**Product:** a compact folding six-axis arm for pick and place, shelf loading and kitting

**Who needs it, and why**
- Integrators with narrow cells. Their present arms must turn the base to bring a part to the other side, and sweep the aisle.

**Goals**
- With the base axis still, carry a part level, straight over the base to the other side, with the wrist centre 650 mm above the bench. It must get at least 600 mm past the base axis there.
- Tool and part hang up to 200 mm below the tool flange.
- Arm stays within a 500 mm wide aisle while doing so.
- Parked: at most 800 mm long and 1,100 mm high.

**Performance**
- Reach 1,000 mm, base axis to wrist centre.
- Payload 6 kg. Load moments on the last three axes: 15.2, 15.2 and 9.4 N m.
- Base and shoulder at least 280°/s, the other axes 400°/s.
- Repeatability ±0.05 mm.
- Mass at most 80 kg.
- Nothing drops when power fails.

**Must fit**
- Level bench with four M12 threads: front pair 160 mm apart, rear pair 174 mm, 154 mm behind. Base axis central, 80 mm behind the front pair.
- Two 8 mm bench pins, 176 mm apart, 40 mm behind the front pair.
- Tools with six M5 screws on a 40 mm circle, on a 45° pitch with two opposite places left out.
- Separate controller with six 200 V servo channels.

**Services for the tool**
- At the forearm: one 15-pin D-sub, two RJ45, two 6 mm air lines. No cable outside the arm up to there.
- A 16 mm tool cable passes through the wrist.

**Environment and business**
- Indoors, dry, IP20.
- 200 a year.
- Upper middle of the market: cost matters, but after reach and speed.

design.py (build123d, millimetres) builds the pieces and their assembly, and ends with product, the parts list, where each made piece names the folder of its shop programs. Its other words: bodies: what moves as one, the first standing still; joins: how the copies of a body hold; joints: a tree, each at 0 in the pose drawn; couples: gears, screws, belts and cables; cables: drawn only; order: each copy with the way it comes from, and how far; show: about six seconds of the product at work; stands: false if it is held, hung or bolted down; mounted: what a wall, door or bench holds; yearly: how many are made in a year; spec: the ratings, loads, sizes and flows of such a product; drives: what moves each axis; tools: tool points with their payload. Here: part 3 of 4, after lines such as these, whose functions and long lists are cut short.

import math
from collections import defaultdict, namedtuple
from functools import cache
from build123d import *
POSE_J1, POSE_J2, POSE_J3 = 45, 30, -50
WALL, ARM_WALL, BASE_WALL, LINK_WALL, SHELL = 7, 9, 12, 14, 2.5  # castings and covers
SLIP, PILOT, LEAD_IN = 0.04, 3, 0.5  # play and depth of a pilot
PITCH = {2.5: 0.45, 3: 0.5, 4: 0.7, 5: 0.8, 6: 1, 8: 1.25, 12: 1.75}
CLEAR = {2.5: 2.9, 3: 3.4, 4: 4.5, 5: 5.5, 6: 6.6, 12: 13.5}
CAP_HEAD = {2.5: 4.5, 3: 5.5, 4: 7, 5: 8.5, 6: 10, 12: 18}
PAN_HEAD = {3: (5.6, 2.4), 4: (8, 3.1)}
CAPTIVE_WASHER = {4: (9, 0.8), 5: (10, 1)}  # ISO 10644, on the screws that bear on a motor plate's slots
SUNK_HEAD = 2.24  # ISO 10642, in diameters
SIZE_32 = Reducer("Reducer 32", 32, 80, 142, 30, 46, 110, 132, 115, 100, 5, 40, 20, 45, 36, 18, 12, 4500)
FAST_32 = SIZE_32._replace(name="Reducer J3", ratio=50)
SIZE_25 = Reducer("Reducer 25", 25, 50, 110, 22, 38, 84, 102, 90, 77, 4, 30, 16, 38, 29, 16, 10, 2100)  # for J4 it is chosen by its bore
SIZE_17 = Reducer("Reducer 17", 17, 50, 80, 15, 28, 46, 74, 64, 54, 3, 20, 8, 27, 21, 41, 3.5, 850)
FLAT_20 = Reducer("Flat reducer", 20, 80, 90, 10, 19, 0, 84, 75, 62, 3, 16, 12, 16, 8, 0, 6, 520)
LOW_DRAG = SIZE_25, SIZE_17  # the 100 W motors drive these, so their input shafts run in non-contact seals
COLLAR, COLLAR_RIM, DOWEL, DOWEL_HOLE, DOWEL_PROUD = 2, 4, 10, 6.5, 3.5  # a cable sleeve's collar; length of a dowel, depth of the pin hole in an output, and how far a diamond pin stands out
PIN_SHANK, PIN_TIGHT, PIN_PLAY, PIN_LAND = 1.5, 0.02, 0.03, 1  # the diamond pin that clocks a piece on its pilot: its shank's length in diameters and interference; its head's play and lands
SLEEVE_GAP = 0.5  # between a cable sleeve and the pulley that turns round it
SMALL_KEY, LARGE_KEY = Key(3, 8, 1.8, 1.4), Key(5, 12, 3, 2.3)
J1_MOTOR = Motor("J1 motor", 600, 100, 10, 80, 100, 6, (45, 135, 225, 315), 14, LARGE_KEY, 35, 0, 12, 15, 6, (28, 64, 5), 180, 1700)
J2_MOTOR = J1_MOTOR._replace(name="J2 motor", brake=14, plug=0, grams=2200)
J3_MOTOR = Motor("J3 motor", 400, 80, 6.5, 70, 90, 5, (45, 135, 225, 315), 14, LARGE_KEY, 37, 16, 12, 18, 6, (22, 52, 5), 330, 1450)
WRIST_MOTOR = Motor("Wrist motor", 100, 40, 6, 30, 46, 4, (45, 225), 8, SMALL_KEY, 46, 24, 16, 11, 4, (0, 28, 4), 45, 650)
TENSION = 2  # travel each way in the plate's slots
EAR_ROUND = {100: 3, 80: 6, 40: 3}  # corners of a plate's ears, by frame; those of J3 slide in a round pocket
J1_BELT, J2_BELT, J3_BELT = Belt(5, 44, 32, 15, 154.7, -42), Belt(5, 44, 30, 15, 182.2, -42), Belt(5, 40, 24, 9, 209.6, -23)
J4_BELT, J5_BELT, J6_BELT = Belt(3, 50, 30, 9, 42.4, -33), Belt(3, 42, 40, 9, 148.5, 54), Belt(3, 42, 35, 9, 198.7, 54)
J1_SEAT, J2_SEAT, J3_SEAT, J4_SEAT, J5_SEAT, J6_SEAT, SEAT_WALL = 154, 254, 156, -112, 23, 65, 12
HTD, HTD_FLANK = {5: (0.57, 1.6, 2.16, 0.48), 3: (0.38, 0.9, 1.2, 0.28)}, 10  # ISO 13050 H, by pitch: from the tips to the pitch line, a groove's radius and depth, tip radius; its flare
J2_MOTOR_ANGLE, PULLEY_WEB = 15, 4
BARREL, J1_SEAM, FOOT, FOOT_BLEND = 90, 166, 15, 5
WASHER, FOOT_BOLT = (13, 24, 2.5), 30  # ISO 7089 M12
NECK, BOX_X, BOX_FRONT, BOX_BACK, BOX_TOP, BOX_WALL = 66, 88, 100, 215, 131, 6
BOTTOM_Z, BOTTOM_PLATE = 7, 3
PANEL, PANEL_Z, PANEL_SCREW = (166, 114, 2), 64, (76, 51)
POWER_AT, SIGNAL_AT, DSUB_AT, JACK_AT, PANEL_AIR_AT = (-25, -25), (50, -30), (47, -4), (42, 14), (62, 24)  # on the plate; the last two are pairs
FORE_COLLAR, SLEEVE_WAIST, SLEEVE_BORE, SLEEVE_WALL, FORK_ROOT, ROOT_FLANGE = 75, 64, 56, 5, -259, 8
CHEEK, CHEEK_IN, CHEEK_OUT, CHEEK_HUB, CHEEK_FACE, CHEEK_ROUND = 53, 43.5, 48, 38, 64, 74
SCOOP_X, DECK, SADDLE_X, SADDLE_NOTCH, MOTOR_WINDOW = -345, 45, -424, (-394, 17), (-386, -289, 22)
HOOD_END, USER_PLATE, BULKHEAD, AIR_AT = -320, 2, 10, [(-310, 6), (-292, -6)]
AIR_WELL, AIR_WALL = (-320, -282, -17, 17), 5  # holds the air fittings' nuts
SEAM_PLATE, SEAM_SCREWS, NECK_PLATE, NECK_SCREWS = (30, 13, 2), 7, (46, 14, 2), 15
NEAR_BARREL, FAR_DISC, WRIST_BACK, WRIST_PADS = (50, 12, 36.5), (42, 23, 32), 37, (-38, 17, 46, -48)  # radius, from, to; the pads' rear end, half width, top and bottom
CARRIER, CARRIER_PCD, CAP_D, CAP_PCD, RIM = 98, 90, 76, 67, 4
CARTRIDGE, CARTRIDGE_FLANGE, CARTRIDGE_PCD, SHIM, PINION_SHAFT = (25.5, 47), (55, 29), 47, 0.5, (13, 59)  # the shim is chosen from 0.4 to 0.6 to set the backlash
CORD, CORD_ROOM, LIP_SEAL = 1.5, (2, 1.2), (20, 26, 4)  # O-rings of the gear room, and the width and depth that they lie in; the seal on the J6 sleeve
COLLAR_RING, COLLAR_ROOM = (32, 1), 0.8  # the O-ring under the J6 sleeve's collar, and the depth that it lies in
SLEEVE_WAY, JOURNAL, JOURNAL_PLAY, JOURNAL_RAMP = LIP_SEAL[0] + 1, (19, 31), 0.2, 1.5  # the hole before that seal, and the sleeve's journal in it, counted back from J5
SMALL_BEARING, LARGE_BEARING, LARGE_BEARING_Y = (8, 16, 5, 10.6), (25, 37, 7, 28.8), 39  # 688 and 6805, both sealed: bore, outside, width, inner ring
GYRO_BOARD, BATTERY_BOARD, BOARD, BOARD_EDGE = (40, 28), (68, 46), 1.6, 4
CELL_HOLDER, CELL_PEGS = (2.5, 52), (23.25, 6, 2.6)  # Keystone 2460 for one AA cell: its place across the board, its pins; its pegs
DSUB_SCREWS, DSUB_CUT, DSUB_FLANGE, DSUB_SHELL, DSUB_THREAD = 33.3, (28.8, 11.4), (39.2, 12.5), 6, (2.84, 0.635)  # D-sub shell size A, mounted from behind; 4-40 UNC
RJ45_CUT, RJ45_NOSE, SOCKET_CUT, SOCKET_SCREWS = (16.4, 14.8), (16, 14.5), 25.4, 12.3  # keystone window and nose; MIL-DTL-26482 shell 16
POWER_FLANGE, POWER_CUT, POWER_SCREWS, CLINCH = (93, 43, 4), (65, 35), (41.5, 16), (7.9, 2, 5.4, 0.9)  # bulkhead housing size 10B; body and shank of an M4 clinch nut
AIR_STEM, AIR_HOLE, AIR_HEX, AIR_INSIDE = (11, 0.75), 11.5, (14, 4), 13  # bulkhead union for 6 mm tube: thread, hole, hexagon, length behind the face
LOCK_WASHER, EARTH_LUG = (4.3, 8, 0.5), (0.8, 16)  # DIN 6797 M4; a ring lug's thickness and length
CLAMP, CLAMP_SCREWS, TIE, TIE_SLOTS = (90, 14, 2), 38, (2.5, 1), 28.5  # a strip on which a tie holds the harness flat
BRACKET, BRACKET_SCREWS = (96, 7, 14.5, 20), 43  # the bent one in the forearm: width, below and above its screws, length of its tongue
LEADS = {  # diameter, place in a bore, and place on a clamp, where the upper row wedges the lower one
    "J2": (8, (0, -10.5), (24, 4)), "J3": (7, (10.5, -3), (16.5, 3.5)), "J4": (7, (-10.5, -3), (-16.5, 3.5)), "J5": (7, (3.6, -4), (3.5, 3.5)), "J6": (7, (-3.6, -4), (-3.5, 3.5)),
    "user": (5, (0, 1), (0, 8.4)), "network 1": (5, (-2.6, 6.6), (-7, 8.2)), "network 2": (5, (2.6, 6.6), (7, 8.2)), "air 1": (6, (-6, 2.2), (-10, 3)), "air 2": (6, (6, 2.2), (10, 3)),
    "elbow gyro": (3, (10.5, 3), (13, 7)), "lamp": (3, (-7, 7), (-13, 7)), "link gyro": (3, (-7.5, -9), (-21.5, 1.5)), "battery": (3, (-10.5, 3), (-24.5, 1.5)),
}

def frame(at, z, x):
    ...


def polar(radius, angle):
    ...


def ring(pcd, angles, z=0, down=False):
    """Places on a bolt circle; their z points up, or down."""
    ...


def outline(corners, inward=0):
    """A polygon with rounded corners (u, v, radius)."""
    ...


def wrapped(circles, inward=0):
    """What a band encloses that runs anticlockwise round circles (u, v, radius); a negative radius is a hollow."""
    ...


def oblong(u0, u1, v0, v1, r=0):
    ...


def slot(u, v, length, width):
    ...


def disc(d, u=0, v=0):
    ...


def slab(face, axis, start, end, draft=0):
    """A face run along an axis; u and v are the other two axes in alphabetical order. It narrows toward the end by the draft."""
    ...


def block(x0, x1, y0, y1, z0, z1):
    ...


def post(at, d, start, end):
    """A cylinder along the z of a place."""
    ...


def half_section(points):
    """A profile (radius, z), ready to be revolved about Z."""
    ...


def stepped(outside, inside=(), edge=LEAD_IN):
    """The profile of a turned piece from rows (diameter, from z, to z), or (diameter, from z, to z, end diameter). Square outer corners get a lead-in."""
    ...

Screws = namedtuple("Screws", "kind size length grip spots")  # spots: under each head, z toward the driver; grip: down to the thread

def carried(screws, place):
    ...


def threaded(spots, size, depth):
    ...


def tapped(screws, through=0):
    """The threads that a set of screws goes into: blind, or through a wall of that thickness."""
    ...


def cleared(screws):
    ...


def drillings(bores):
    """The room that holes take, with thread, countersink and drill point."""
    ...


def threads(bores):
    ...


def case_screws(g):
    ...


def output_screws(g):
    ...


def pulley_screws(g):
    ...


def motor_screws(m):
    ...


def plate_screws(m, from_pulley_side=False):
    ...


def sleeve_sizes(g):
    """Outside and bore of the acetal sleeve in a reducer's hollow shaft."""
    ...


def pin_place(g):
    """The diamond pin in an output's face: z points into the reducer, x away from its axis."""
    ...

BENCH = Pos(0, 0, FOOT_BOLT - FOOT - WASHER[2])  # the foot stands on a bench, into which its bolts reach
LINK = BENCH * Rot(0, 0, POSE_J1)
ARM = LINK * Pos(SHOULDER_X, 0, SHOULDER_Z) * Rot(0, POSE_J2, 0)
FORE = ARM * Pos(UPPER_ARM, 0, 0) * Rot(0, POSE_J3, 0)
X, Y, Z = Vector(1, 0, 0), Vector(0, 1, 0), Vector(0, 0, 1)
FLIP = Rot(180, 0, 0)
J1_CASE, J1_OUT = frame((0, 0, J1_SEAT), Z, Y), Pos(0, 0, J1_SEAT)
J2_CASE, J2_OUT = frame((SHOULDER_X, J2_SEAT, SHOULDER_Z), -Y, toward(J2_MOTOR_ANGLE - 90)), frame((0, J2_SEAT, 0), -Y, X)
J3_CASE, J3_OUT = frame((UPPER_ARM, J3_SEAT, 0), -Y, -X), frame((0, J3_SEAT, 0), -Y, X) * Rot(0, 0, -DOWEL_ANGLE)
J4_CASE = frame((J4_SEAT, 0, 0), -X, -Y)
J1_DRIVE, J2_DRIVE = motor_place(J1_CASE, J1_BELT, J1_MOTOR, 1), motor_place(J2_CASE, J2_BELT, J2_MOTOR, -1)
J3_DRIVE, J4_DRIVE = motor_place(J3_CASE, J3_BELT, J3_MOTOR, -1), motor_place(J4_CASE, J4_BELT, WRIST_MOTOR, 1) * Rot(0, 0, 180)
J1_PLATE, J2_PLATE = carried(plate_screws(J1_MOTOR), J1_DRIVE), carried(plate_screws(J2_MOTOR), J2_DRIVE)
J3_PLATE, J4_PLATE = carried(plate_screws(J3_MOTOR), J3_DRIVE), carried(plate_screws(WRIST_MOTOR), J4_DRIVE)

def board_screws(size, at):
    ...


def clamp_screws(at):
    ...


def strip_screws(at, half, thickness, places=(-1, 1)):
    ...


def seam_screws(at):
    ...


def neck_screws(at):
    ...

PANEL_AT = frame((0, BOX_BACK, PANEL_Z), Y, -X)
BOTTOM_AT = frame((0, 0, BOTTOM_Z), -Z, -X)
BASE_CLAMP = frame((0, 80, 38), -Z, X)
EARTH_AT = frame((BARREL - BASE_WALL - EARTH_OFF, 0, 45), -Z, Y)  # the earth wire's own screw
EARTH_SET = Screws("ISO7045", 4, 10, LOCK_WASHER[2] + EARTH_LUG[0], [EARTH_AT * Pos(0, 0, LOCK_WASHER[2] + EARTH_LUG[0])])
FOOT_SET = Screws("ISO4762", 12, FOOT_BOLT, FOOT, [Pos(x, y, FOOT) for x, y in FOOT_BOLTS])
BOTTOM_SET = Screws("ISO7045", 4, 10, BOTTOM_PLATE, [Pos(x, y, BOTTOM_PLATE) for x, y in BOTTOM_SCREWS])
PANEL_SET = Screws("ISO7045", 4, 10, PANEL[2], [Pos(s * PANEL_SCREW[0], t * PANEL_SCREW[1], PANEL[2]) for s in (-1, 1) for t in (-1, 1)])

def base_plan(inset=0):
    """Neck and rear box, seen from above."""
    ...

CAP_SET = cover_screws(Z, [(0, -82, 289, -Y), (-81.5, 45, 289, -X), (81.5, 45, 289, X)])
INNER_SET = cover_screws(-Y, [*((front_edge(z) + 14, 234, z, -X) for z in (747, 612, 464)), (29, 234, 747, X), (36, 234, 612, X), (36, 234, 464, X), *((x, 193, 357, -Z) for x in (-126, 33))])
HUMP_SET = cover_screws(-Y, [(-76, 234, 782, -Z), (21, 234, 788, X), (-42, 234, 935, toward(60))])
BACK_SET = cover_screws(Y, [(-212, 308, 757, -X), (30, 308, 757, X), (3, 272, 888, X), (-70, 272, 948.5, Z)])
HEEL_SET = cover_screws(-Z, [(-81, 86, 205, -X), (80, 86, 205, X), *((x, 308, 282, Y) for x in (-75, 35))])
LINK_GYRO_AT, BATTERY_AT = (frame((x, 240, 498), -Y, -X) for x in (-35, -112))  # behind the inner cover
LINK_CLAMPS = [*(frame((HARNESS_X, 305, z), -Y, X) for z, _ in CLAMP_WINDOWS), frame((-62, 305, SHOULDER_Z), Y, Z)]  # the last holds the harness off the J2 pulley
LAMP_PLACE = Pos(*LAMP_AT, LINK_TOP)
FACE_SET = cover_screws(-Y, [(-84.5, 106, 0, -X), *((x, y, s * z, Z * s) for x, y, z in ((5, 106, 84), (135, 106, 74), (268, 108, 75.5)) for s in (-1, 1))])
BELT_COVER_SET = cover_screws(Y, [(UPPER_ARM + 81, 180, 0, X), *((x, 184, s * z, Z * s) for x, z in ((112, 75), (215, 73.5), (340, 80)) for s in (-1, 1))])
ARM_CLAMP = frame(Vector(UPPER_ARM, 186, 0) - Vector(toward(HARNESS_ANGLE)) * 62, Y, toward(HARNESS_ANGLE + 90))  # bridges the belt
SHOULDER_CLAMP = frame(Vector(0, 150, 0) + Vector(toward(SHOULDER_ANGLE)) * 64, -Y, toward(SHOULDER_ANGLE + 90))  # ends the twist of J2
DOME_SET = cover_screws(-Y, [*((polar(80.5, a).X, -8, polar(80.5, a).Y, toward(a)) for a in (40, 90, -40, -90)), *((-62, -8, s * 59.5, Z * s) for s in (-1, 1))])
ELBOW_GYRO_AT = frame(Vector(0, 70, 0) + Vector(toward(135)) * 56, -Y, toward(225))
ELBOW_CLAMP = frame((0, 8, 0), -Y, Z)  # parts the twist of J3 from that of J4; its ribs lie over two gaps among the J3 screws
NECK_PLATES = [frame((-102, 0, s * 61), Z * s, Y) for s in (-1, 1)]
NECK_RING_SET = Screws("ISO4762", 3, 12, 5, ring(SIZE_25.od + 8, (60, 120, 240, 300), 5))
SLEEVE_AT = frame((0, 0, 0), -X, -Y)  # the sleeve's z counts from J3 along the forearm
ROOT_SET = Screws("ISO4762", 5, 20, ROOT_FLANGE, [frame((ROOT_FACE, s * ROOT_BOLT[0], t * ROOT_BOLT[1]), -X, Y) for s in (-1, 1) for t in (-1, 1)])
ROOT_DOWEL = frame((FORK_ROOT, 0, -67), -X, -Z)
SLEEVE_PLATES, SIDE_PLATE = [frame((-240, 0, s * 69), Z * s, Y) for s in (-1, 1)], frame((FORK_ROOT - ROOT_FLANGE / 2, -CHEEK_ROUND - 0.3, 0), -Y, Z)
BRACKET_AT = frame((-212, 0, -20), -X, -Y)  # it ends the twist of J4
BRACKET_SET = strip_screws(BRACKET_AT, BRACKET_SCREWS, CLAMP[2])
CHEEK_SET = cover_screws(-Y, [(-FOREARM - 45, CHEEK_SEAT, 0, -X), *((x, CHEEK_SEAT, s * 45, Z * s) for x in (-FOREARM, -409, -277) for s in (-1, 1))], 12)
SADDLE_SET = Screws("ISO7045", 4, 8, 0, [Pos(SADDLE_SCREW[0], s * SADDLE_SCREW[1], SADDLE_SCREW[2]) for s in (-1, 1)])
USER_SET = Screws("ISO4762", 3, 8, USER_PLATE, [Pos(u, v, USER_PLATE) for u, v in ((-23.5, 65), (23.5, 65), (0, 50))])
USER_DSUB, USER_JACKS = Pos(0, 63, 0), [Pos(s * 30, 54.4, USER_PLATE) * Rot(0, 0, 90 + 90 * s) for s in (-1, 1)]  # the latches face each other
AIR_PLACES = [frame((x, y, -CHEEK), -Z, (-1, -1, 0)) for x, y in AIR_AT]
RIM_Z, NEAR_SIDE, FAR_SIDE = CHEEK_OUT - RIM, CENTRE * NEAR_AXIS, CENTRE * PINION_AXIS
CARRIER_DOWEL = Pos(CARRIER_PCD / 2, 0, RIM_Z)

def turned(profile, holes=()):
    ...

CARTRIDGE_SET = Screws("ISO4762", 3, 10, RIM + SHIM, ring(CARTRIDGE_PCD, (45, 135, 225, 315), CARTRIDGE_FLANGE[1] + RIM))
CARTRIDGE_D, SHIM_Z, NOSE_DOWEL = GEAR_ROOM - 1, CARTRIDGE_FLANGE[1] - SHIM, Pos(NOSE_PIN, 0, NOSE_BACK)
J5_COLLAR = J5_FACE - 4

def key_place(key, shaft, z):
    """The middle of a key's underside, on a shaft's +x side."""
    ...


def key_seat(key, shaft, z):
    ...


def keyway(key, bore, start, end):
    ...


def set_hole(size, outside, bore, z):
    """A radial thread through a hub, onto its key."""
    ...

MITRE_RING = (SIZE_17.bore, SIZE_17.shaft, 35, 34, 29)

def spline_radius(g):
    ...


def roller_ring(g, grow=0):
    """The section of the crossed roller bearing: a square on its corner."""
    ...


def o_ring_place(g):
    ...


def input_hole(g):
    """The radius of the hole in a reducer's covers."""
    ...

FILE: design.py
def make_reducer_case(g):
    """Outer bearing ring, input cover and the hat-shaped flexspline. The flat one is centred by its outside."""
    spline, cover, hole = spline_radius(g), g.case / 5, input_hole(g)
    pilot = [(hole, -4), (g.pilot / 2 - LEAD_IN, -4), (g.pilot / 2, LEAD_IN - 4), (g.pilot / 2, 0), (g.od / 2, 0)] if g.pilot else [(hole, 0), (g.od / 2 - LEAD_IN, 0), (g.od / 2, LEAD_IN)]
    with BuildPart() as case:
        revolve(half_section([*pilot, (g.od / 2, g.case), (g.out / 2 + 0.2, g.case), (g.out / 2 + 0.2, cover), (spline, cover), (spline, g.height * 0.72), (spline - 0.8, g.height * 0.72),
                              (spline - 0.8, cover), (hole, cover)]), Axis.Z)
        revolve(half_section(roller_ring(g)), Axis.Z, mode=Mode.SUBTRACT)
        add([post(s, g.screw + 0.5, -g.case, 0) for s in case_screws(g).spots], mode=Mode.SUBTRACT)
        if g.pilot:
            seal, cord = o_ring_place(g)
            add(slab(disc(seal + 2.7 * cord) - disc(seal), "z", 0, 0.8 * cord), mode=Mode.SUBTRACT)
    return case.part


def output_threads(g):
    return threaded([s * Pos(0, 0, -g.floor) for s in output_screws(g).spots], g.screw, g.out_screw - g.floor + 1)


def make_reducer_output(g):
    """Inner bearing ring, circular spline and output cover."""
    spline, low, cover, hole = spline_radius(g) + 0.2, g.case / 5 + 0.5, g.height * 0.8, input_hole(g)
    recess = [(hole, g.height)] if g is FLAT_20 else [(hole + COLLAR_RIM, g.height), (hole + COLLAR_RIM, g.height - COLLAR), (hole, g.height - COLLAR)]
    with BuildPart() as output:
        revolve(half_section([(hole, cover), (spline, cover), (spline, low), (g.out / 2, low), (g.out / 2, g.height - LEAD_IN), (g.out / 2 - LEAD_IN, g.height), *recess]), Axis.Z)
        revolve(half_section(roller_ring(g, 0.05)), Axis.Z, mode=Mode.SUBTRACT)
        add(drillings(output_threads(g)), mode=Mode.SUBTRACT)
        if g is not FLAT_20:
            add(post(pin_place(g), g.screw, 0, DOWEL_HOLE), mode=Mode.SUBTRACT)
    return output.part


def make_reducer_rollers(g):
    return turned(roller_ring(g))


def input_threads(g):
    return tapped(pulley_screws(g)) if g.size > 20 else []


def make_wave_generator(g):
    """The cam with its thin bearing, on the input shaft or on a keyed hub. The hub lies between a bearing's inner ring and the shaft's collar, which take the cam's thrust each way."""
    start, end = (g.case / 5 + 0.5, J5_COLLAR - J5_SEAT - 0.2) if g is FLAT_20 else (-g.stub, g.height - COLLAR - 0.5)
    low, high = g.height * 0.45, g.height * 0.7
    outside = [(SMALL_BEARING[3] - 0.2, 0, start)] * (g is FLAT_20) + [(g.shaft, start, low), (2 * spline_radius(g) - 1.8, low, high), (g.shaft, high, end)]
    with BuildPart() as shaft:
        revolve(half_section(stepped(outside, [(g.bore, outside[0][1], end)], 0.3)), Axis.Z)
        if g is FLAT_20:
            add(keyway(SMALL_KEY, g.bore, 0, end), mode=Mode.SUBTRACT)
        else:
            add(drillings(input_threads(g)) or key_seat(SMALL_KEY, g.shaft, MITRE_RING[4] - J6_SEAT), mode=Mode.SUBTRACT)
    return shaft.part


def make_o_ring(bore, cord):
    return Solid.make_torus((bore + cord) / 2, cord / 2)


def sleeve_profile(g, length):
    outside, bore = sleeve_sizes(g)
    return stepped([(outside, -length, g.height - COLLAR), (g.shaft + 2 * COLLAR_RIM, g.height - COLLAR, g.height)], [(bore, -length, g.height)], 0.3)


def wrist_sleeve_profile(g):
    """It closes the gear room: a journal in the wrist body keeps the tool cable's pull off the lip seal, and the collar has a step for an O-ring."""
    (outside, bore), end, collar, journal = sleeve_sizes(g), -J6_SEAT - WRIST_BACK - 1, g.height - COLLAR, SLEEVE_WAY - JOURNAL_PLAY
    front, back = (-J6_SEAT - x for x in JOURNAL)
    tube = [(outside, end, back - JOURNAL_RAMP), (journal, back, front), (outside, front + JOURNAL_RAMP, collar)]
    return stepped([*tube, (COLLAR_RING[0], collar, collar + COLLAR_ROOM), (g.shaft + 2 * COLLAR_RIM, collar + COLLAR_ROOM, g.height)], [(bore, end, g.height)], 0.3)


# Each sleeve reaches 1 past the pulley that it runs through.
SLEEVE_32, SLEEVE_J3, SLEEVE_25 = (sleeve_profile(g, (belt.width + 3) / 2 - belt.plane) for g, belt in ((SIZE_32, J1_BELT), (FAST_32, J3_BELT), (SIZE_25, J4_BELT)))
SLEEVE_17, COLLAR_RING_AT = wrist_sleeve_profile(SIZE_17), Pos(0, 0, SIZE_17.height - COLLAR)


def make_sleeve_32():
    return turned(SLEEVE_32)


def make_sleeve_j3():
    return turned(SLEEVE_J3)


def make_sleeve_25():
    return turned(SLEEVE_25)


def make_sleeve_17():
    return turned(SLEEVE_17)


# ================================================================ pulleys and belts
def pitch_radius(belt, teeth):
    return belt.pitch * teeth / (2 * math.pi)


def tip_radius(belt, teeth):
    return round(pitch_radius(belt, teeth) - HTD[belt.pitch][0], 2)


def toothed(belt, teeth):
    """A pulley's section: round-bottomed grooves with flared flanks and rounded tips."""
    (_, groove, depth, tip), outside = HTD[belt.pitch], tip_radius(belt, teeth)
    bottom, corner, flank = outside - depth + groove, outside - tip, math.radians(HTD_FLANK)
    half = math.degrees(flank + math.asin((groove + tip - bottom * math.sin(flank)) / corner))
    return wrapped([(*list(polar(at, 360 * (k + 0.5) / teeth + turn))[:2], r) for k in range(teeth) for at, turn, r in ((corner, -half, tip), (bottom, 0, -groove), (corner, half, tip))])


def grooves(belt, teeth, start, end):
    return slab(disc(2 * tip_radius(belt, teeth) + 2) - toothed(belt, teeth), "z", start, end)


def tooth_span(belt):
    return belt.plane - (belt.width + 1) / 2, belt.plane + (belt.width + 1) / 2


def pulley_profile(g, belt):
    (low, high), screws = tooth_span(belt), pulley_screws(g)
    heads = (g.shaft + g.bore) / 2 + CAP_HEAD[screws.size] + 1.5
    return stepped([(2 * tip_radius(belt, belt.big), low, high), (g.shaft + (9 if g.size > 25 else 6), high, 4 - g.stub)],
                   [(heads, low, -g.stub - PULLEY_WEB), (sleeve_sizes(g)[0] + 2 * SLEEVE_GAP, -g.stub - PULLEY_WEB, -g.stub), (g.shaft + SLIP, -g.stub, 4 - g.stub)], 0.3)


def reducer_pulley(g, belt):
    with BuildPart() as pulley:
        revolve(half_section(pulley_profile(g, belt)), Axis.Z)
        add(grooves(belt, belt.big, *tooth_span(belt)), mode=Mode.SUBTRACT)
        add(drillings(cleared(pulley_screws(g))), mode=Mode.SUBTRACT)
    return pulley.part


def make_pulley_32():
    return reducer_pulley(SIZE_32, J1_BELT)


def make_pulley_j3():
    return reducer_pulley(FAST_32, J3_BELT)


def make_pulley_25():
    return reducer_pulley(SIZE_25, J4_BELT)


WRIST_PULLEY_PROFILE = stepped([(SMALL_BEARING[3] - 0.4, CARTRIDGE[1], tooth_span(J5_BELT)[0]), (2 * tip_radius(J5_BELT, J5_BELT.big), *tooth_span(J5_BELT))],
                               [(SMALL_BEARING[0] + 0.02, CARTRIDGE[1], tooth_span(J5_BELT)[1])], 0.3)
WRIST_PULLEY_HOLES = [set_hole(3, 2 * tip_radius(J5_BELT, J5_BELT.big), SMALL_BEARING[0], J5_BELT.plane)]


def make_wrist_pulley():
    with BuildPart() as pulley:
        revolve(half_section(WRIST_PULLEY_PROFILE), Axis.Z)
        add(grooves(J5_BELT, J5_BELT.big, *tooth_span(J5_BELT)), mode=Mode.SUBTRACT)
        add([*drillings(WRIST_PULLEY_HOLES), keyway(SMALL_KEY, SMALL_BEARING[0], CARTRIDGE[1], tooth_span(J5_BELT)[1])], mode=Mode.SUBTRACT)
    return pulley.part


def motor_pulley_hole(belt, motor):
    return set_hole(motor.key.width, 2 * tip_radius(belt, belt.small), motor.shaft, motor.reach)


def make_motor_pulley(belt, motor):
    """A catalogue pulley with two flanges and a keyway, in the motor's coordinates."""
    d, half = 2 * tip_radius(belt, belt.small), (belt.width + 1) / 2
    low, high = motor.reach - half, motor.reach + half
    with BuildPart() as pulley:
        revolve(half_section(stepped([(d + belt.pitch + 1, low - 1, low), (d, low, high), (d + belt.pitch + 1, high, high + 1)], [(motor.shaft, low - 1, high + 1)])), Axis.Z)
        add(grooves(belt, belt.small, low, high), mode=Mode.SUBTRACT)
        add([*drillings([motor_pulley_hole(belt, motor)]), keyway(motor.key, motor.shaft, low - 1, high + 1)], mode=Mode.SUBTRACT)
    return pulley.part


def belt_circles(belt, radius=tip_radius):
    return [(0, 0, radius(belt, belt.big)), (belt.centres, 0, radius(belt, belt.small))]


def belt_name(belt):
    length = wrapped(belt_circles(belt, pitch_radius)).outer_wire().length
    return f"toothed belt HTD {round(length / belt.pitch) * belt.pitch}-{belt.pitch}M-{belt.width}"


def make_belt(belt):
    low, high = belt.plane - belt.width / 2, belt.plane + belt.width / 2
    (_, _, big), (_, _, small) = circles = belt_circles(belt)
    lean = math.degrees(math.asin((big - small) / belt.centres))
    with BuildPart() as band:
        add(slab(wrapped(circles, -0.35 * belt.pitch) - wrapped(circles), "z", low, high))
        along = range(3 * belt.pitch, int(belt.centres) - 2 * belt.pitch, belt.pitch)  # teeth on the free runs only
        add([slab(disc(0.55 * belt.pitch, x, side * (big - 0.06 * belt.pitch)), "z", low, high).rotate(Axis.Z, -side * lean) for side in (-1, 1) for x in along])
    return band.part


# ================================================================ servomotors: bought units; z = 0 is the flange's face
def motor_back(m):
    return -m.stack - m.brake - m.encoder


def make_stator(m):
    with BuildPart() as stator:
        with BuildSketch():
            RectangleRounded(m.frame, m.frame, m.frame / 12)
        extrude(amount=-m.flange)
        add([slab(disc(m.frame - 4 * (m.frame > 40) - 0.4), "z", -m.stack, -m.flange), slab(disc(m.pilot), "z", 0, 2.5)])
        add([slab(disc(m.frame * 0.55 + 1), "z", 4 - m.stack, -m.flange), slab(disc(m.shaft + 0.1), "z", -m.stack, 3)], mode=Mode.SUBTRACT)
        add([post(s, d, *span) for s in motor_screws(m).spots for d, span in ((CLEAR[m.screw], (-m.flange, 0)), (CAP_HEAD[m.screw] + 1, (0, m.stack)))], mode=Mode.SUBTRACT)
    return stator.part


def make_rotor(m):
    tip = m.reach + m.key.length / 2 + 1
    with BuildPart() as rotor:
        revolve(half_section(stepped([(m.shaft, motor_back(m) + 4, 4.2 - m.stack), (m.frame * 0.55, 4.2 - m.stack, -m.flange - 0.2), (m.shaft, -m.flange - 0.2, tip)])), Axis.Z)
        add(key_seat(m.key, m.shaft, m.reach), mode=Mode.SUBTRACT)
    return rotor.part


def make_brake(m):
    span = -m.stack - m.brake, -m.stack
    return turned(stepped([(m.frame * 0.88, *span)], [(m.shaft + 0.1, *span)]))


def motor_plug(m):
    """Where the cable enters the encoder's cap, and the way out."""
    way = polar(1, m.plug)
    return way * (m.frame * 0.3 + 7) + Z * (motor_back(m) + m.encoder / 2), way


def make_encoder(m):
    back, (at, way) = motor_back(m), motor_plug(m)
    with BuildPart() as encoder:
        revolve(half_section(stepped([(m.frame * 0.6, back, back + m.encoder)], [(0, back, back + 3), (m.shaft + 0.1, back + 3, back + m.encoder)])), Axis.Z)
        add(slab(oblong(-4.5, 4.5, -5, 5, 1.5), "z", -9, 0).moved(frame(at, way, Z)))
    return encoder.part


# ================================================================ sheet metal
Sheet = namedtuple("Sheet", "face thickness holes")  # face: what the laser cuts; holes: drilled and tapped afterwards


def cut_sheet(sheet):
    with BuildPart() as plate:
        extrude(sheet.face, amount=sheet.thickness, dir=Z)
        if sheet.holes:
            add(drillings(sheet.holes), mode=Mode.SUBTRACT)
    return plate.part


def pierced(face, cuts):
    return face.cut(*cuts).faces()[0]


def through_taps(points, size, thickness):
    return threaded([Pos(p.X, p.Y, thickness) for p in points], size, thickness + 2 * PITCH[size])


def clearances(screws):
    return [disc(CLEAR[screws.size], s.position.X, s.position.Y) for s in screws.spots]


@cache
def motor_plate(m):
    (along, across, size), half = m.ears, m.frame / 2
    ear, wide, tip = along + TENSION + size + 1.5, half + {100: 0, 80: 1.5, 40: 0.5}[m.frame], across + size + 2
    side = [(wide, -half - 1, 3), (wide, half + 1, 3), (ear, half + 4.5, 2), (ear, tip, EAR_ROUND[m.frame])]
    plan = outline([(ear, -tip, EAR_ROUND[m.frame]), (ear, -half - 4.5, 2), *side, *((-u, v, r) for u, v, r in side[::-1]), (-ear, -half - 4.5, 2), (-ear, -tip, EAR_ROUND[m.frame])])
    slots = [slot(s.position.X, s.position.Y, 2 * TENSION, CLEAR[size]) for s in plate_screws(m).spots]
    return Sheet(pierced(plan, [disc(m.pilot + 0.3), *slots]), m.plate, through_taps([s.position for s in motor_screws(m).spots], m.screw, m.plate))


@cache
def bottom_plate():
    plan = (disc(2 * (BARREL - BASE_WALL - 1)) + base_plan(BOX_WALL + 1)).clean().faces()[0]
    return Sheet(pierced(plan, clearances(BOTTOM_SET)), BOTTOM_PLATE, [])


def power_screws(at):
    return Screws("ISO4762", 4, 10, POWER_FLANGE[2] + PANEL[2], [at * Pos(s * POWER_SCREWS[0], t * POWER_SCREWS[1], POWER_FLANGE[2]) for s in (-1, 1) for t in (-1, 1)])


def socket_screws(at):
    return Screws("ISO7045", 3, 6, 2.5, [at * Pos(s * SOCKET_SCREWS, t * SOCKET_SCREWS, 2.5) for s in (-1, 1) for t in (-1, 1)])


def window(at, size):
    return oblong(at.position.X - size[0] / 2, at.position.X + size[0] / 2, at.position.Y - size[1] / 2, at.position.Y + size[1] / 2)


def dsub_window(at):
    """One opening for the shell and both screw locks."""
    return (window(at, DSUB_CUT) + slot(at.position.X, at.position.Y, DSUB_SCREWS, 3.1)).clean().faces()[0]


POWER, SIGNAL, PANEL_DSUB = Pos(*POWER_AT, PANEL[2]), Pos(*SIGNAL_AT, PANEL[2]), Pos(*DSUB_AT, 0)
PANEL_JACKS = [Pos(s * JACK_AT[0], JACK_AT[1], PANEL[2]) * Rot(0, 0, 90 + 90 * s) for s in (-1, 1)]
PANEL_AIR = [Pos(s * PANEL_AIR_AT[0], PANEL_AIR_AT[1], PANEL[2]) for s in (-1, 1)]


@cache
def connector_plate():
    rounds = [(SOCKET_CUT + 0.4, SIGNAL), *((AIR_HOLE, at) for at in PANEL_AIR), *((CLINCH[2], at) for at in power_screws(POWER).spots)]
    cuts = [dsub_window(PANEL_DSUB), window(POWER, POWER_CUT), *(window(at, RJ45_CUT) for at in PANEL_JACKS), *clearances(PANEL_SET), *(disc(d, at.position.X, at.position.Y) for d, at in rounds)]
    plan = oblong(-PANEL[0] / 2, PANEL[0] / 2, -PANEL[1] / 2, PANEL[1] / 2, 4)
    return Sheet(pierced(plan, cuts), PANEL[2], through_taps([s.position for s in socket_screws(SIGNAL).spots], 3, PANEL[2]))


@cache
def user_plate():
    plan = (disc(2 * FORE_COLLAR) & oblong(0.5 - CHEEK_IN, CHEEK_IN - 0.5, DECK + 0.3, 90)).faces()[0]
    return Sheet(pierced(plan, [dsub_window(USER_DSUB), *(window(at, RJ45_CUT) for at in USER_JACKS), *clearances(USER_SET)]), USER_PLATE, [])


def strip(size, screws, extra=()):
    return Sheet(pierced(oblong(-size[0] / 2, size[0] / 2, -size[1] / 2, size[1] / 2, 2), [*clearances(screws(Location())), *extra]), size[2], [])


def seam_plate():
    return strip(SEAM_PLATE, seam_screws)


def neck_plate():
    return strip(NECK_PLATE, neck_screws)


def tie_slots(v=0):
    return [slot(s * TIE_SLOTS, v, 2, TIE[0] + 1) for s in (-1, 1)]


def cable_clamp():
    return strip(CLAMP, clamp_screws, tie_slots())


def shim():
    return Sheet(pierced(disc(CARTRIDGE_FLANGE[0]), [disc(CARTRIDGE_D + 2 * CORD_ROOM[0]), *clearances(CARTRIDGE_SET)]), SHIM, [])


BRACKET_HOLES = clearances(strip_screws(Location(), BRACKET_SCREWS, CLAMP[2]))
BRACKET_TIE = frame((0, BRACKET[2] - CLAMP[2], BRACKET[3] - CLAMP[1] / 2), Y, X)  # the tongue's underside, below the tie


def make_harness_bracket():
    """An angle, bent with an inside radius of its thickness."""
    (wide, low, top, tongue), t = BRACKET, CLAMP[2]
    with BuildPart() as bracket:
        add(slab(outline([(-low, 0, 0), (top, 0, 2 * t), (top, tongue, 0), (top - t, tongue, 0), (top - t, t, t), (-low, t, 0)]), "x", -wide / 2, wide / 2))
        fillet(bracket.edges().filter_by(Axis.Z).group_by(Axis.Y)[0] + bracket.edges().filter_by(Axis.Y).group_by(Axis.Z)[-1], t)
        add([*(slab(hole, "z", 0, t) for hole in BRACKET_HOLES), *(slab(way, "z", 0, t).moved(BRACKET_TIE) for way in tie_slots())], mode=Mode.SUBTRACT)
    return bracket.part


def make_motor_plate_100():
    return cut_sheet(motor_plate(J1_MOTOR))


def make_motor_plate_80():
    return cut_sheet(motor_plate(J3_MOTOR))


def make_motor_plate_40():
    return cut_sheet(motor_plate(WRIST_MOTOR))


def make_bottom_plate():
    return cut_sheet(bottom_plate())


def make_connector_plate():
    return cut_sheet(connector_plate())


def make_user_plate():
    return cut_sheet(user_plate())


def make_seam_plate():
    return cut_sheet(seam_plate())


def make_neck_plate():
    return cut_sheet(neck_plate())

def make_shim():
    return cut_sheet(shim())


def make_cable_clamp():
    return cut_sheet(cable_clamp())


# ================================================================ boards, sockets and fittings
def bare_board(size, pegs=()):
    holes = [disc(3.2, s.position.X, s.position.Y) for s in board_screws(size, Location()).spots]
    return cut_sheet(Sheet(pierced(oblong(-size[0] / 2, size[0] / 2, -size[1] / 2, size[1] / 2), [*holes, *pegs]), BOARD, []))


def make_gyro_board():
    return bare_board(GYRO_BOARD)


def make_battery_board():
    along, across, d = CELL_PEGS
    return bare_board(BATTERY_BOARD, [disc(d, s * along, CELL_HOLDER[0] - s * across) for s in (-1, 1)])


def lock_threads(male, start, end, places=(0,)):
    return [{"male": male, "d": DSUB_THREAD[0], "pitch": DSUB_THREAD[1], "from": [u, 0, start], "to": [u, 0, end]} for u in places]


def make_dsub():
    """Its flange lies behind the plate, and has two 4-40 bushes."""
    (long, high), ends = DSUB_FLANGE, [s * DSUB_SCREWS / 2 for s in (-1, 1)]
    with BuildPart() as socket:
        add([slab(oblong(-long / 2, long / 2, -high / 2, high / 2, 2), "z", -1, 0), *(slab(disc(5, u), "z", -4, -1) for u in ends)])
        add(slab(outline([(-11.3, -4, 2), (11.3, -4, 2), (12.6, 4, 2), (-12.6, 4, 2)]), "z", 0, DSUB_SHELL))
        add(slab(oblong(-13.75, 13.75, -5.35, 5.35, 2), "z", -8, -1))
        add([slab(disc(DSUB_THREAD[0], u), "z", -4, 0) for u in ends], mode=Mode.SUBTRACT)
        add([slab(disc(1.2, 2.77 * (k - (count - 1) / 2), v), "z", 2.5, 8) for count, v in ((8, 1.42), (7, -1.42)) for k in range(count)], mode=Mode.SUBTRACT)
    return socket.part


def make_screw_lock():
    """A hexagon post that holds the socket, and takes the plug's screw level with the socket's face."""
    with BuildPart() as lock:
        add([slab(hexagon(4.75).rotate(Axis.Z, 30), "z", 0, DSUB_SHELL - PANEL[2]), slab(disc(DSUB_THREAD[0]), "z", -PANEL[2] - 4, 0)])
        add(slab(disc(DSUB_THREAD[0]), "z", 0.6, DSUB_SHELL), mode=Mode.SUBTRACT)
    return lock.part


def make_network_jack():
    """The plug's latch lies toward +x."""
    (w, h), edge, panel = RJ45_NOSE, RJ45_CUT[0] / 2, PANEL[2]
    with BuildPart() as jack:
        add([slab(oblong(-w / 2, w / 2, -h / 2, h / 2, 1), "z", -12, 9), block(-edge - 1, edge + 1, -5, 5, 0, 2)])
        add([slab(Face(Wire.make_polygon([(s * (w / 2 - 0.2), -panel), (s * (edge + 0.4), -panel), (s * (w / 2 - 0.2), -panel - 4)])), "y", -3, 3) for s in (-1, 1)])
        add([block(-4, 3, -5.9, 5.9, -4, 9), block(3, 5.6, -3, 3, -4, 9)], mode=Mode.SUBTRACT)
    return jack.part


def make_power_socket():
    """A bulkhead housing with four locking bolts. The earth contacts at both ends of its insert stand 4 above the eighteen pins."""
    long, high, flange = POWER_FLANGE
    with BuildPart() as socket:
        add([slab(oblong(-long / 2, long / 2, -high / 2, high / 2, 4), "z", 0, flange), slab(oblong(-36.5, 36.5, -high / 2, high / 2, 4), "z", flange, 29)])
        add([slab(oblong(-28.5, 28.5, -17, 17, 2), "z", -8, 0), *(slab(disc(5, u, 18), "y", -high / 2 - 3, high / 2 + 3) for u in (-22, 22))])
        add([slab(window(Location(), POWER_CUT), "z", 10, 29), *(post(s, CLEAR[4], -flange, 0) for s in power_screws(Location()).spots)], mode=Mode.SUBTRACT)
        add([*(slab(disc(2.5, 6.7 * (k - 2.5), v), "z", 10, 20) for k in range(6) for v in (-7, 0, 7)), *(block(u - 0.6, u + 0.6, -4, 4, 10, 24) for u in (-25, 25))])
    return socket.part


def make_clinch_nut():
    body, high, shank, deep = CLINCH
    return turned([(2, -deep), (shank / 2, -deep), (shank / 2, 0), (body / 2, 0), (body / 2, high), (2, high)])


def make_socket():
    """A keyed round socket with a square flange."""
    with BuildPart() as socket:
        add(slab(pierced(oblong(-15.5, 15.5, -15.5, 15.5, 3), [disc(3.2, s.position.X, s.position.Y) for s in socket_screws(Location()).spots]), "z", 0, 2.5))
        add(slab(disc(SOCKET_CUT), "z", -9, 15))
        add(slab(disc(SOCKET_CUT - 3) - oblong(-1, 1, 10, 14), "z", 5, 15), mode=Mode.SUBTRACT)
        add([post(at, 1, 5, 12) for pcd, count in ((0, 1), (10, 9), (17, 16)) for at in ring(pcd, [360 * k / count for k in range(count)])])
    return socket.part


def make_air_fitting():
    """A bulkhead elbow that grips a 6 mm tube at each end."""
    with BuildPart() as fitting:
        add([slab(disc(10), "z", -AIR_INSIDE, 0), slab(disc(AIR_STEM[0]), "z", 2 - AIR_INSIDE, 0), slab(hexagon(AIR_HEX[0]), "z", 0, AIR_HEX[1]), slab(disc(9), "z", AIR_HEX[1], 14)])
        add([slab(disc(10.5, 0, 12), "x", -5.5, 13), slab(disc(11.5, 0, 12), "x", 13, 16)])
        add([slab(disc(6), "z", -AIR_INSIDE, 0), slab(disc(4), "z", 0, 12), slab(disc(6, 0, 12), "x", -2.5, 16)], mode=Mode.SUBTRACT)
    return fitting.part


def make_air_nut():
    with BuildPart() as nut:
        extrude(hexagon(AIR_HEX[0]) - disc(AIR_STEM[0]), amount=AIR_HEX[1], dir=Z)
    return nut.part


def make_cable_tie(outermost):
    """Drawn tight through a clamp's slots and over the harness, 0.2 into the leads that it bears on."""
    over = [(u, CLAMP[2] + v, d / 2 - 0.2) for d, _, (u, v) in (LEADS[name] for name in (outermost, "network 2", "network 1", "J4"))]
    loop = [(TIE_SLOTS - 1, 0.5, 0.5), *over, (1 - TIE_SLOTS, CLAMP[2], 0.5), (1 - TIE_SLOTS, 0.5, 0.5)]
    with BuildPart() as tie:
        add(slab(wrapped(loop, -TIE[1]) - wrapped(loop), "y", -TIE[0] / 2, TIE[0] / 2))
        add(block(-TIE_SLOTS - 2, -TIE_SLOTS + 2, -TIE[0], TIE[0], CLAMP[2] + 0.2, CLAMP[2] + 4))
    return tie.part


def make_lamp():
    with BuildPart() as lamp:
        add([slab(disc(8), "z", -12, 0), slab(disc(22), "z", 0, 6)])
        fillet(lamp.edges().sort_by(Axis.Z)[-1], 4.5)
    return lamp.part


# ================================================================ standard parts
def hexagon(across):
    return Face(Wire.make_polygon([polar(across / math.sqrt(3), 60 * k) for k in range(6)]))


@cache
def make_screw(kind, size, length):
    r = size / 2
    with BuildPart() as screw:
        if kind == "ISO4762":
            revolve(half_section(stepped([(size, -length, 0), (CAP_HEAD[size], 0, size)], edge=size / 12)), Axis.Z)
            add(slab(hexagon(0.8 * size), "z", 0.45 * size, size), mode=Mode.SUBTRACT)
        elif kind == "ISO10644":
            washer, thick = CAPTIVE_WASHER[size]
            add([make_screw("ISO4762", size, length).moved(Pos(0, 0, thick)), slab(disc(washer), "z", 0, thick)])
        elif kind == "ISO7045":
            head, high = PAN_HEAD[size]
            revolve(half_section([(0, -length), (r, -length), (r, 0), (head / 2, 0), (head / 2, 0.45 * high), (0.3 * head, high), (0, high)]), Axis.Z)
            add([block(-r, r, -0.45, 0.45, 0.4 * high, high).rotate(Axis.Z, a) for a in (0, 90)], mode=Mode.SUBTRACT)
        elif kind == "ISO10642":
            revolve(half_section([(0, -length), (r, -length), (r, r - SUNK_HEAD * r), (SUNK_HEAD * r, 0), (0, 0)]), Axis.Z)
            add(slab(hexagon(0.65 * size), "z", -0.4 * size, 0), mode=Mode.SUBTRACT)
        else:
            revolve(half_section(stepped([(size, -length, 0)], edge=0.3)), Axis.Z)
            add(slab(hexagon(0.5 * size), "z", -0.5 * size, 0), mode=Mode.SUBTRACT)
    return screw.part


def make_dowel(size):
    return turned(stepped([(size, 0, DOWEL)], edge=0.4))


def make_diamond_pin(size):
    """A round shank below z = 0. The head bears on two lands only, at +y and -y, and leaves room along x."""
    head, flank = size - PIN_PLAY, size / 3
    land = math.sqrt(head ** 2 - PIN_LAND ** 2) / 2
    relief = Face(Wire.make_polygon([(PIN_LAND / 2, -land), (size, -land), (size, land), (PIN_LAND / 2, land), (flank, 0)]))
    with BuildPart() as pin:
        revolve(half_section(stepped([(size + PIN_TIGHT, -PIN_SHANK * size, 0), (head, 0, DOWEL_PROUD)])), Axis.Z)
        add([slab(relief, "z", 0, DOWEL_PROUD).rotate(Axis.Z, a) for a in (0, 180)], mode=Mode.SUBTRACT)
    return pin.part


def make_washer(bore, outside, thickness):
    return turned(stepped([(outside, 0, thickness)], [(bore, 0, thickness)], thickness / 12))


def make_earth_lug():
    thickness, length = EARTH_LUG
    with BuildPart() as lug:
        add(slab(wrapped([(0, 0, LOCK_WASHER[1] / 2), (length - 6, 0, 2)]) - disc(LOCK_WASHER[0]), "z", 0, thickness))
        add(slab(disc(4.6, 0, 2.5), "x", length - 8, length))
        add(slab(disc(3, 0, 2.5), "x", length - 8, length), mode=Mode.SUBTRACT)
    return lug.part


# ================================================================ putting it together
# Every copy is entered once, in the order of assembly: that gives its place, its body and its step.
PLACES, BODIES, BOUGHT, JOINS = defaultdict(list), defaultdict(list, base=[]), {}, []
JOINTS, COUPLES, DRIVES = [], [], []


def fit(body, piece, *places):
    names = [f"{piece}-{len(PLACES[piece]) + k + 1}" for k in range(len(places))]
    PLACES[piece] += places
    BODIES[body] += names
    return names


def way(place, local=Z):
    return [round(v, 5) for v in (place * Pos(local)).position - place.position]


def spot(place, *local):
    return [round(v, 3) for v in (place * Pos(*local)).position] if local else spot(place, 0, 0, 0)


def put(names, place=None, local=Z, travel=60):
    return {"put": names, "from": way(place, local), "travel": travel} if place else {"put": names}


def round_the_corner(step, straight, place, local, travel):
    """The same step for what has only a short straight way in: it comes from the side first."""
    return {"put": step["put"], "path": [[v * straight for v in step["from"]], [v * travel for v in way(place, local)]]}


def screwed(body, place, screws):
    """Pan screws hold thin plates and the ABS covers: they are bought with a nylon patch (DIN 267-28), and go in dry."""
    kind = {"ISO4762": "Cap screw", "ISO10644": "Cap screw", "ISO7045": "Pan screw", "ISO10642": "Sunk screw", "ISO4026": "Set screw"}[screws.kind]
    piece = f"{kind} M{screws.size}x{screws.length}"
    lock = " with nylon patch" * (screws.kind == "ISO7045")
    BOUGHT[piece] = {"bought": f"{screws.kind} M{screws.size}x{screws.length}{lock}", "finish": "stainless steel" if screws.kind == "ISO7045" or screws.size > 5 else "blackened steel"}
    if screws.kind == "ISO10644":
        thread = {"male": True, "d": screws.size, "pitch": PITCH[screws.size], "from": [0, 0, 0], "to": [0, 0, CAPTIVE_WASHER[screws.size][1] - screws.length]}
        BOUGHT[piece].update(bought=f"socket cap screw M{screws.size}x{screws.length} with captive washer, ISO 10644", material="steel", threads=[thread])
    return put(fit(body, piece, *(place * s for s in screws.spots)), place * screws.spots[0], travel=screws.length + 2)


def keyed(body, place, key, shaft, z, travel=8):
    piece, at = f"Key {key.width}x{key.length}", place * key_place(key, shaft, z)
    BOUGHT[piece] = {"bought": f"parallel key DIN 6885 A {key.width}x{key.width}x{key.length}", "finish": "steel", "material": "steel"}
    return put(fit(body, piece, at), at, travel=travel)


def set_screwed(body, place, key, shaft, z, length=6):
    """It bears on the key, and only keeps the hub from sliding."""
    step = screwed(body, place, Screws("ISO4026", key.width, length, 0, [key_place(key, shaft, z) * Pos(0, 0, key.width + length)]))
    return {**step, "travel": 24}


def dowelled(body, place, size, tight_in):
    BOUGHT[f"Dowel {size}"] = {"bought": f"ISO2338 {size}x{DOWEL}"}
    dowel = fit(body, f"Dowel {size}", place)
    JOINS.append([dowel[0], tight_in, "press"])
    return put(dowel, place, travel=DOWEL + 2)


def pinned(body, place, size, tight_in):
    """A diamond pin, pressed into a bare piece on the bench. Its lands lie across the line to the pilot, so that it sets only the angle."""
    piece = f"Diamond pin {size}"
    BOUGHT[piece] = {"bought": f"diamond locating pin {size}, hardened and ground, shank s6 {PIN_SHANK * size:g} long, head {DOWEL_PROUD} long", "finish": "steel", "material": "steel"}
    pin = fit(body, piece, place)
    JOINS.append([pin[0], tight_in, "press"])
    return put(pin, place, travel=PIN_SHANK * size + 4)


def clocked(body, piece, place, g, output_at):
    """A link with the pin that clocks it on a reducer's output."""
    link = fit(body, piece, place)
    return [put(link), pinned(body, output_at * pin_place(g), g.screw, link[0])]


def sealed(body, place, bore, cord, side=-Z, travel=30):
    """An O-ring against the plane of its place, squeezed by a fifth."""
    BOUGHT[f"O-ring {bore:g}"] = {"bought": f"ORING {bore:g}x{cord}"}
    return put(fit(body, f"O-ring {bore:g}", place * Pos(0, 0, 0.4 * cord)), place, side, travel)


def built(name, steps, place, local=Z, travel=150):
    return [{"group": name, "steps": steps}, put(["@" + name], place, local, travel)]


def hinge(name, on, moves, place, span=None):
    JOINTS.append({"name": name, "type": "hinge", "on": on, "moves": moves, "at": spot(place), "axis": way(place), **({"range": list(span)} if span else {})})


def reducer_unit(g, case_body, output_body, input_body, case_at, output_at):
    """Case, rollers, output and wave generator of one bought reducer."""
    name = f"strain wave reducer size {g.size}{' flat' * (g is FLAT_20)} {g.ratio}:1 with crossed roller bearing{' and non-contact input seals' * (g in LOW_DRAG)}"
    shares = {"case": (0.47, []), "rollers": (0.01, []), "output": (0.35, output_threads(g)), "wave generator": (0.17, input_threads(g))}
    for part, (share, holes) in shares.items():
        BOUGHT[f"{g.name} {part}"] = {"bought": name, "finish": "steel", "material": "steel", "grams": round(share * g.grams), "threads": threads(holes)}
    return [*fit(case_body, f"{g.name} case", case_at), *fit(case_body, f"{g.name} rollers", case_at), *fit(output_body, f"{g.name} output", output_at), *fit(input_body, f"{g.name} wave generator", case_at)]


def motor_unit(joint, body, m, belt, at):
    """A servomotor with its plate and pulley, built aside. Gives the steps, the motor's fixed and turning part, and the pulley."""
    name, rotor_body = f"AC servomotor {m.watts} W 200 V with {'safety-rated ' * (joint in ('J2', 'J3'))}absolute encoder{' and 24 V brake' * bool(m.brake)}", f"{joint} rotor"
    parts = {"stator": ("dark grey paint", 0.75 - 0.2 * bool(m.brake)), "rotor": ("steel", 0.2), "encoder": ("black plastic", 0.05), **({"brake": ("blackened steel", 0.2)} if m.brake else {})}
    for part, (finish, share) in parts.items():
        BOUGHT[f"{m.name} {part}"] = {"bought": name, "finish": finish, "material": "steel", "grams": round(share * m.grams)}
    unit = [fit(rotor_body if part == "rotor" else body, f"{m.name} {part}", at)[0] for part in parts]
    hole, piece = motor_pulley_hole(belt, m), f"Motor pulley {belt.small}{' fine' * (belt.pitch < 5)}"
    BOUGHT[piece] = {"bought": f"timing pulley HTD {belt.small}-{belt.pitch}M, flanged, bore {m.shaft} with keyway", "finish": "aluminium", "material": "aluminium", "threads": threads([hole])}
    pulley = fit(rotor_body, piece, at)
    hinge(f"{joint} motor", body, rotor_body, at)
    steps = [put(unit), put(fit(body, f"Motor plate {m.frame}", at), at, travel=40), screwed(body, at, motor_screws(m)),
             keyed(rotor_body, at, m.key, m.shaft, m.reach), put(pulley, at, travel=30), set_screwed(rotor_body, at, m.key, m.shaft, m.reach)]
    return steps, unit[:2], pulley[0]


def belted(joint, body, belt, at, big, small):
    """The belt goes in with the motor, hung round its pulley, and slips over the large pulley, which has no flanges, while the motor is slid in.
    A spring scale then draws the motor out along its slots, to 100 N a strand on J1 and J2, 85 on J3, 35 on J4 and 30 on J5 and J6, and the plate's screws are tightened."""
    piece = f"{joint} belt"
    BOUGHT[piece] = {"bought": belt_name(belt), "finish": "black rubber", "material": "rubber"}
    band = fit(body, piece, at)
    COUPLES.append({"follows": f"{joint} motor", "drive": f"{joint} input", "between": [small, big], "belt": band[0]})
    return {"put": band, "in_place": "threaded"}


def drive(joint, motor, m, rated, peak, speed, **more):
    """Rated: the motor's torque at 3000 /min, through belt and reducer at 75 to 78 %. Peak: three times that, or less where the reducer or, on J3, the belt sets the limit."""
    DRIVES.append({"joint": joint, "by": motor, "rated": rated, "peak": peak, "speed": speed, "brake": bool(m.brake), **more})


def main_joint(joint, on, moves, g, belt, m, link, case, output_at, motor, plate, span, rating, motor_from=-Z):
    """J1 to J4: reducer, motor and belt go into the link that carries them."""
    at, motor_at, input_body, tag = link * case, link * motor, f"{joint} input", g.name.split()[-1]
    hinge(joint, on, moves, at, span)
    hinge(input_body, on, input_body, at)
    unit, pulley = reducer_unit(g, on, moves, input_body, at, output_at), fit(input_body, f"Pulley {tag}", at)
    COUPLES.append({"follows": input_body, "drive": joint, "ratio": g.ratio + 1, "between": [unit[3], unit[2]], "unit": True})
    reducer = [put(unit), sealed(on, at, *o_ring_place(g)), put(pulley, at, -Z, 30), screwed(input_body, at, pulley_screws(g))]
    steps, parts, small = motor_unit(joint, on, m, belt, motor_at)
    drive(joint, parts, m, *rating)
    return [*built(f"{joint} reducer", reducer, at), screwed(on, at, case_screws(g)), *built(f"{joint} motor", steps, motor_at, motor_from),
            belted(joint, on, belt, at, pulley[0], small), screwed(on, link, plate), put(fit(moves, f"Sleeve {tag}", output_at), at, travel=110)]


def covered(body, piece, link, cover_set, travel=70):
    return [put(fit(body, piece, link), link * cover_set.spots[0], travel=travel), screwed(body, link, cover_set)]


def strip_on(body, piece, link, at, screws, travel=40):
    return [put(fit(body, piece, link * at), link * at, travel=travel), screwed(body, link, screws)]


def tie_on(body, piece, place, steps):
    tie = fit(body, piece, place)
    JOINS.append([tie[0], steps[0]["put"][0], "tie"])
    return [*steps, {"put": tie, "in_place": "tied"}]


def clamp_on(body, link, at, tie="Cable tie"):
    return tie_on(body, tie, link * at, strip_on(body, "Cable clamp", link, at, clamp_screws(at)))


def air_fittings(body, places, wall):
    nuts = [at * Pos(0, 0, -wall - AIR_HEX[1]) for at in places]
    return [put(fit(body, "Air fitting", *places), places[0], travel=AIR_INSIDE + 2), put(fit(body, "Air nut", *nuts), places[0], -Z, AIR_INSIDE - wall + 1)]


def board_on(body, piece, link, at, size):
    return [put(fit(body, piece, link * at), link * at, travel=90), screwed(body, link, board_screws(size, at))]


def user_sockets(body, plate, at, dsub, jacks):
    """The D-sub and the two network jacks of a connector plate."""
    snapped = fit(body, "Network jack", *(at * j for j in jacks))
    JOINS.extend([name, plate, "snap"] for name in snapped)
    locks = fit(body, "Screw lock", *(at * dsub * Pos(s * DSUB_SCREWS / 2, 0, PANEL[2]) for s in (-1, 1)))
    return [put(fit(body, "D-sub socket", at * dsub), at, -Z, 20), put(locks, at, travel=10), put(snapped, at, travel=20)]


def base_steps():
    steps = [put(fit("base", "Base", BENCH))]
    steps += main_joint("J1", "base", "link 1", SIZE_32, J1_BELT, J1_MOTOR, BENCH, J1_CASE, LINK * J1_OUT, J1_DRIVE, J1_PLATE, (-180 - POSE_J1, 180 - POSE_J1), (160, 395, 326))
    earth = BENCH * EARTH_AT
    steps += [put(fit("base", "Lock washer", earth), earth), put(fit("base", "Earth lug", earth * Pos(0, 0, LOCK_WASHER[2])), earth)]
    steps += [screwed("base", BENCH, EARTH_SET), *clamp_on("base", BENCH, BASE_CLAMP, "Long cable tie")]
    back, under = BENCH * PANEL_AT, BENCH * BOTTOM_AT
    plate = fit("base", "Connector plate", back)
    nuts = fit("base", "Clinch nut", *(back * Pos(s.position.X, s.position.Y) * FLIP for s in power_screws(POWER).spots))
    JOINS.extend([nut, plate[0], "press"] for nut in nuts)
    panel = [put(plate), put(nuts, back, -Z, 10), *user_sockets("base", plate[0], back, PANEL_DSUB, PANEL_JACKS)]
    for piece, at, screws in (("Power socket", POWER, power_screws), ("Signal socket", SIGNAL, socket_screws)):
        panel += [put(fit("base", piece, back * at), back, travel=20), screwed("base", back, screws(at))]
    panel += air_fittings("base", [back * at * Rot(0, 0, 180 * (at.position.X < 0)) for at in PANEL_AIR], PANEL[2])
    steps += [*built("connector plate", panel, back, travel=40), screwed("base", back, PANEL_SET)]
    steps += [put(fit("base", "Bottom plate", under), under, travel=30), screwed("base", under, BOTTOM_SET)]
    for side in (-1, 1):  # only now is the base bolted down
        bolts = FOOT_SET._replace(spots=[s for s in FOOT_SET.spots if s.position.X * side > 0])
        steps += [round_the_corner(step, FOOT_BOLT + 5, BENCH, X * side, 60) for step in (put(fit("base", "Washer", *carried(bolts, BENCH).spots), BENCH), screwed("base", BENCH * Pos(0, 0, WASHER[2]), bolts))]
    return steps


def link_steps():
    steps = clocked("link 1", "Link 1", LINK, SIZE_32, LINK * J1_OUT)
    steps += main_joint("J2", "link 1", "upper arm", SIZE_32, J2_BELT, J2_MOTOR, LINK, J2_CASE, ARM * J2_OUT, J2_DRIVE, J2_PLATE, (POSE_J2 - 180, POSE_J2 + 180), (177, 395, 326))
    steps += board_on("link 1", "Gyro board", LINK, LINK_GYRO_AT, GYRO_BOARD) + board_on("link 1", "Battery board", LINK, BATTERY_AT, BATTERY_BOARD)
    steps += [step for at, tie in zip(LINK_CLAMPS, ("Long cable tie", "Cable tie", "Cable tie")) for step in clamp_on("link 1", LINK, at, tie)]
    steps.append(put(fit("link 1", "Lamp", LINK * LAMP_PLACE), LINK, travel=20))
    covers = ("Heel cover", HEEL_SET), ("Inner cover", INNER_SET), ("Hump cover", HUMP_SET), ("Back cover", BACK_SET)
    steps += [step for piece, screws in covers for step in covered("link 1", piece, LINK, screws)]
    return [*built("link 1", steps, LINK), screwed("link 1", LINK * J1_OUT, output_screws(SIZE_32)), *covered("link 1", "Cap", LINK, CAP_SET)]


def arm_steps():
    steps = clocked("upper arm", "Upper arm", ARM, SIZE_32, ARM * J2_OUT)
    steps += main_joint("J3", "upper arm", "elbow", FAST_32, J3_BELT, J3_MOTOR, ARM, J3_CASE, FORE * J3_OUT, J3_DRIVE, J3_PLATE, (POSE_J3 - 180, POSE_J3 + 180), (84, 200, 444))
    steps += clamp_on("upper arm", ARM, ARM_CLAMP) + covered("upper arm", "Belt cover", ARM, BELT_COVER_SET)
    clamp, *fastening = clamp_on("upper arm", ARM, SHOULDER_CLAMP)
    under_a_lug = {"put": clamp["put"], "path": [[v * long for v in way(ARM * SHOULDER_CLAMP, local)] for local, long in ((Z, 8), (X, 18), (Z, 50))]}
    return [*built("upper arm", steps, ARM, -Y, 300), screwed("upper arm", ARM * J2_OUT, output_screws(SIZE_32)), under_a_lug, *fastening, *covered("upper arm", "Arm cover", ARM, FACE_SET)]


def elbow_steps():
    steps = [*built("elbow", clocked("elbow", "Elbow", FORE, FAST_32, FORE * J3_OUT), FORE, -Y, 60), screwed("elbow", FORE * J3_OUT, output_screws(FAST_32))]
    steps += board_on("elbow", "Gyro board", FORE, ELBOW_GYRO_AT, GYRO_BOARD) + clamp_on("elbow", FORE, ELBOW_CLAMP)
    steps += main_joint("J4", "elbow", "forearm", SIZE_25, J4_BELT, WRIST_MOTOR, FORE, J4_CASE, FORE * J4_CASE, J4_DRIVE, J4_PLATE, (-200, 200), (20, 60, 444))
    steps += [put(fit("elbow", "Neck ring", FORE * J4_CASE), FORE, -X, 45), screwed("elbow", FORE * J4_CASE, NECK_RING_SET)]
    steps += [step for at in NECK_PLATES for step in strip_on("elbow", "Neck plate", FORE, at, neck_screws(at))]
    return steps + covered("elbow", "Elbow dome", FORE, DOME_SET, 90)


def forearm_steps():
    sleeve = [*clocked("forearm", "Forearm sleeve", FORE * SLEEVE_AT, SIZE_25, FORE * J4_CASE), pinned("forearm", FORE * ROOT_DOWEL, 4, "Forearm sleeve-1")]
    steps = [*built("forearm sleeve", sleeve, FORE, -X, 30), screwed("forearm", FORE * J4_CASE, output_screws(SIZE_25))]
    steps += tie_on("forearm", "Cable tie", FORE * BRACKET_AT * BRACKET_TIE, strip_on("forearm", "Harness bracket", FORE, BRACKET_AT, BRACKET_SET, 60))
    fittings, nuts = air_fittings("forearm", [FORE * at for at in AIR_PLACES], AIR_WALL)
    fork = [put(fit("forearm", "Fork", FORE)), dowelled("forearm", FORE * NEAR_SIDE * CARRIER_DOWEL * Pos(0, 0, RIM - DOWEL), 3, "Fork-1"), fittings, round_the_corner(nuts, DECK, FORE, X, 100),
            screwed("forearm", FORE, SADDLE_SET), *wrist_steps(), *user_steps()]
    steps += [*built("fork", fork, FORE, -X, 200), screwed("forearm", FORE, ROOT_SET), *covered("forearm", "Cheek cover", FORE, CHEEK_SET, 30)]
    steps += [round_the_corner(step, 30, FORE, -X, 500) for step in covered("forearm", "Cheek cover", FORE * FLIP, CHEEK_SET, 30)]
    return steps + [step for at in (*SLEEVE_PLATES, SIDE_PLATE) for step in strip_on("forearm", "Seam plate", FORE, at, seam_screws(at))]


def bearing_on(name, bought, inner_body, outer_body, at):
    for part in ("inner", "outer"):
        BOUGHT[f"{name} {part} ring"] = {"bought": bought}
    return [*fit(inner_body, f"{name} inner ring", at), *fit(outer_body, f"{name} outer ring", at)]

def wrist_pulley_on(body, side):
    """Gives the steps and the pulley."""
    pulley = fit(body, "Wrist pulley", side)
    return [keyed(body, side, SMALL_KEY, SMALL_BEARING[0], J5_BELT.plane), put(pulley, side, travel=20), set_screwed(body, side, SMALL_KEY, SMALL_BEARING[0], J5_BELT.plane)], pulley[0]
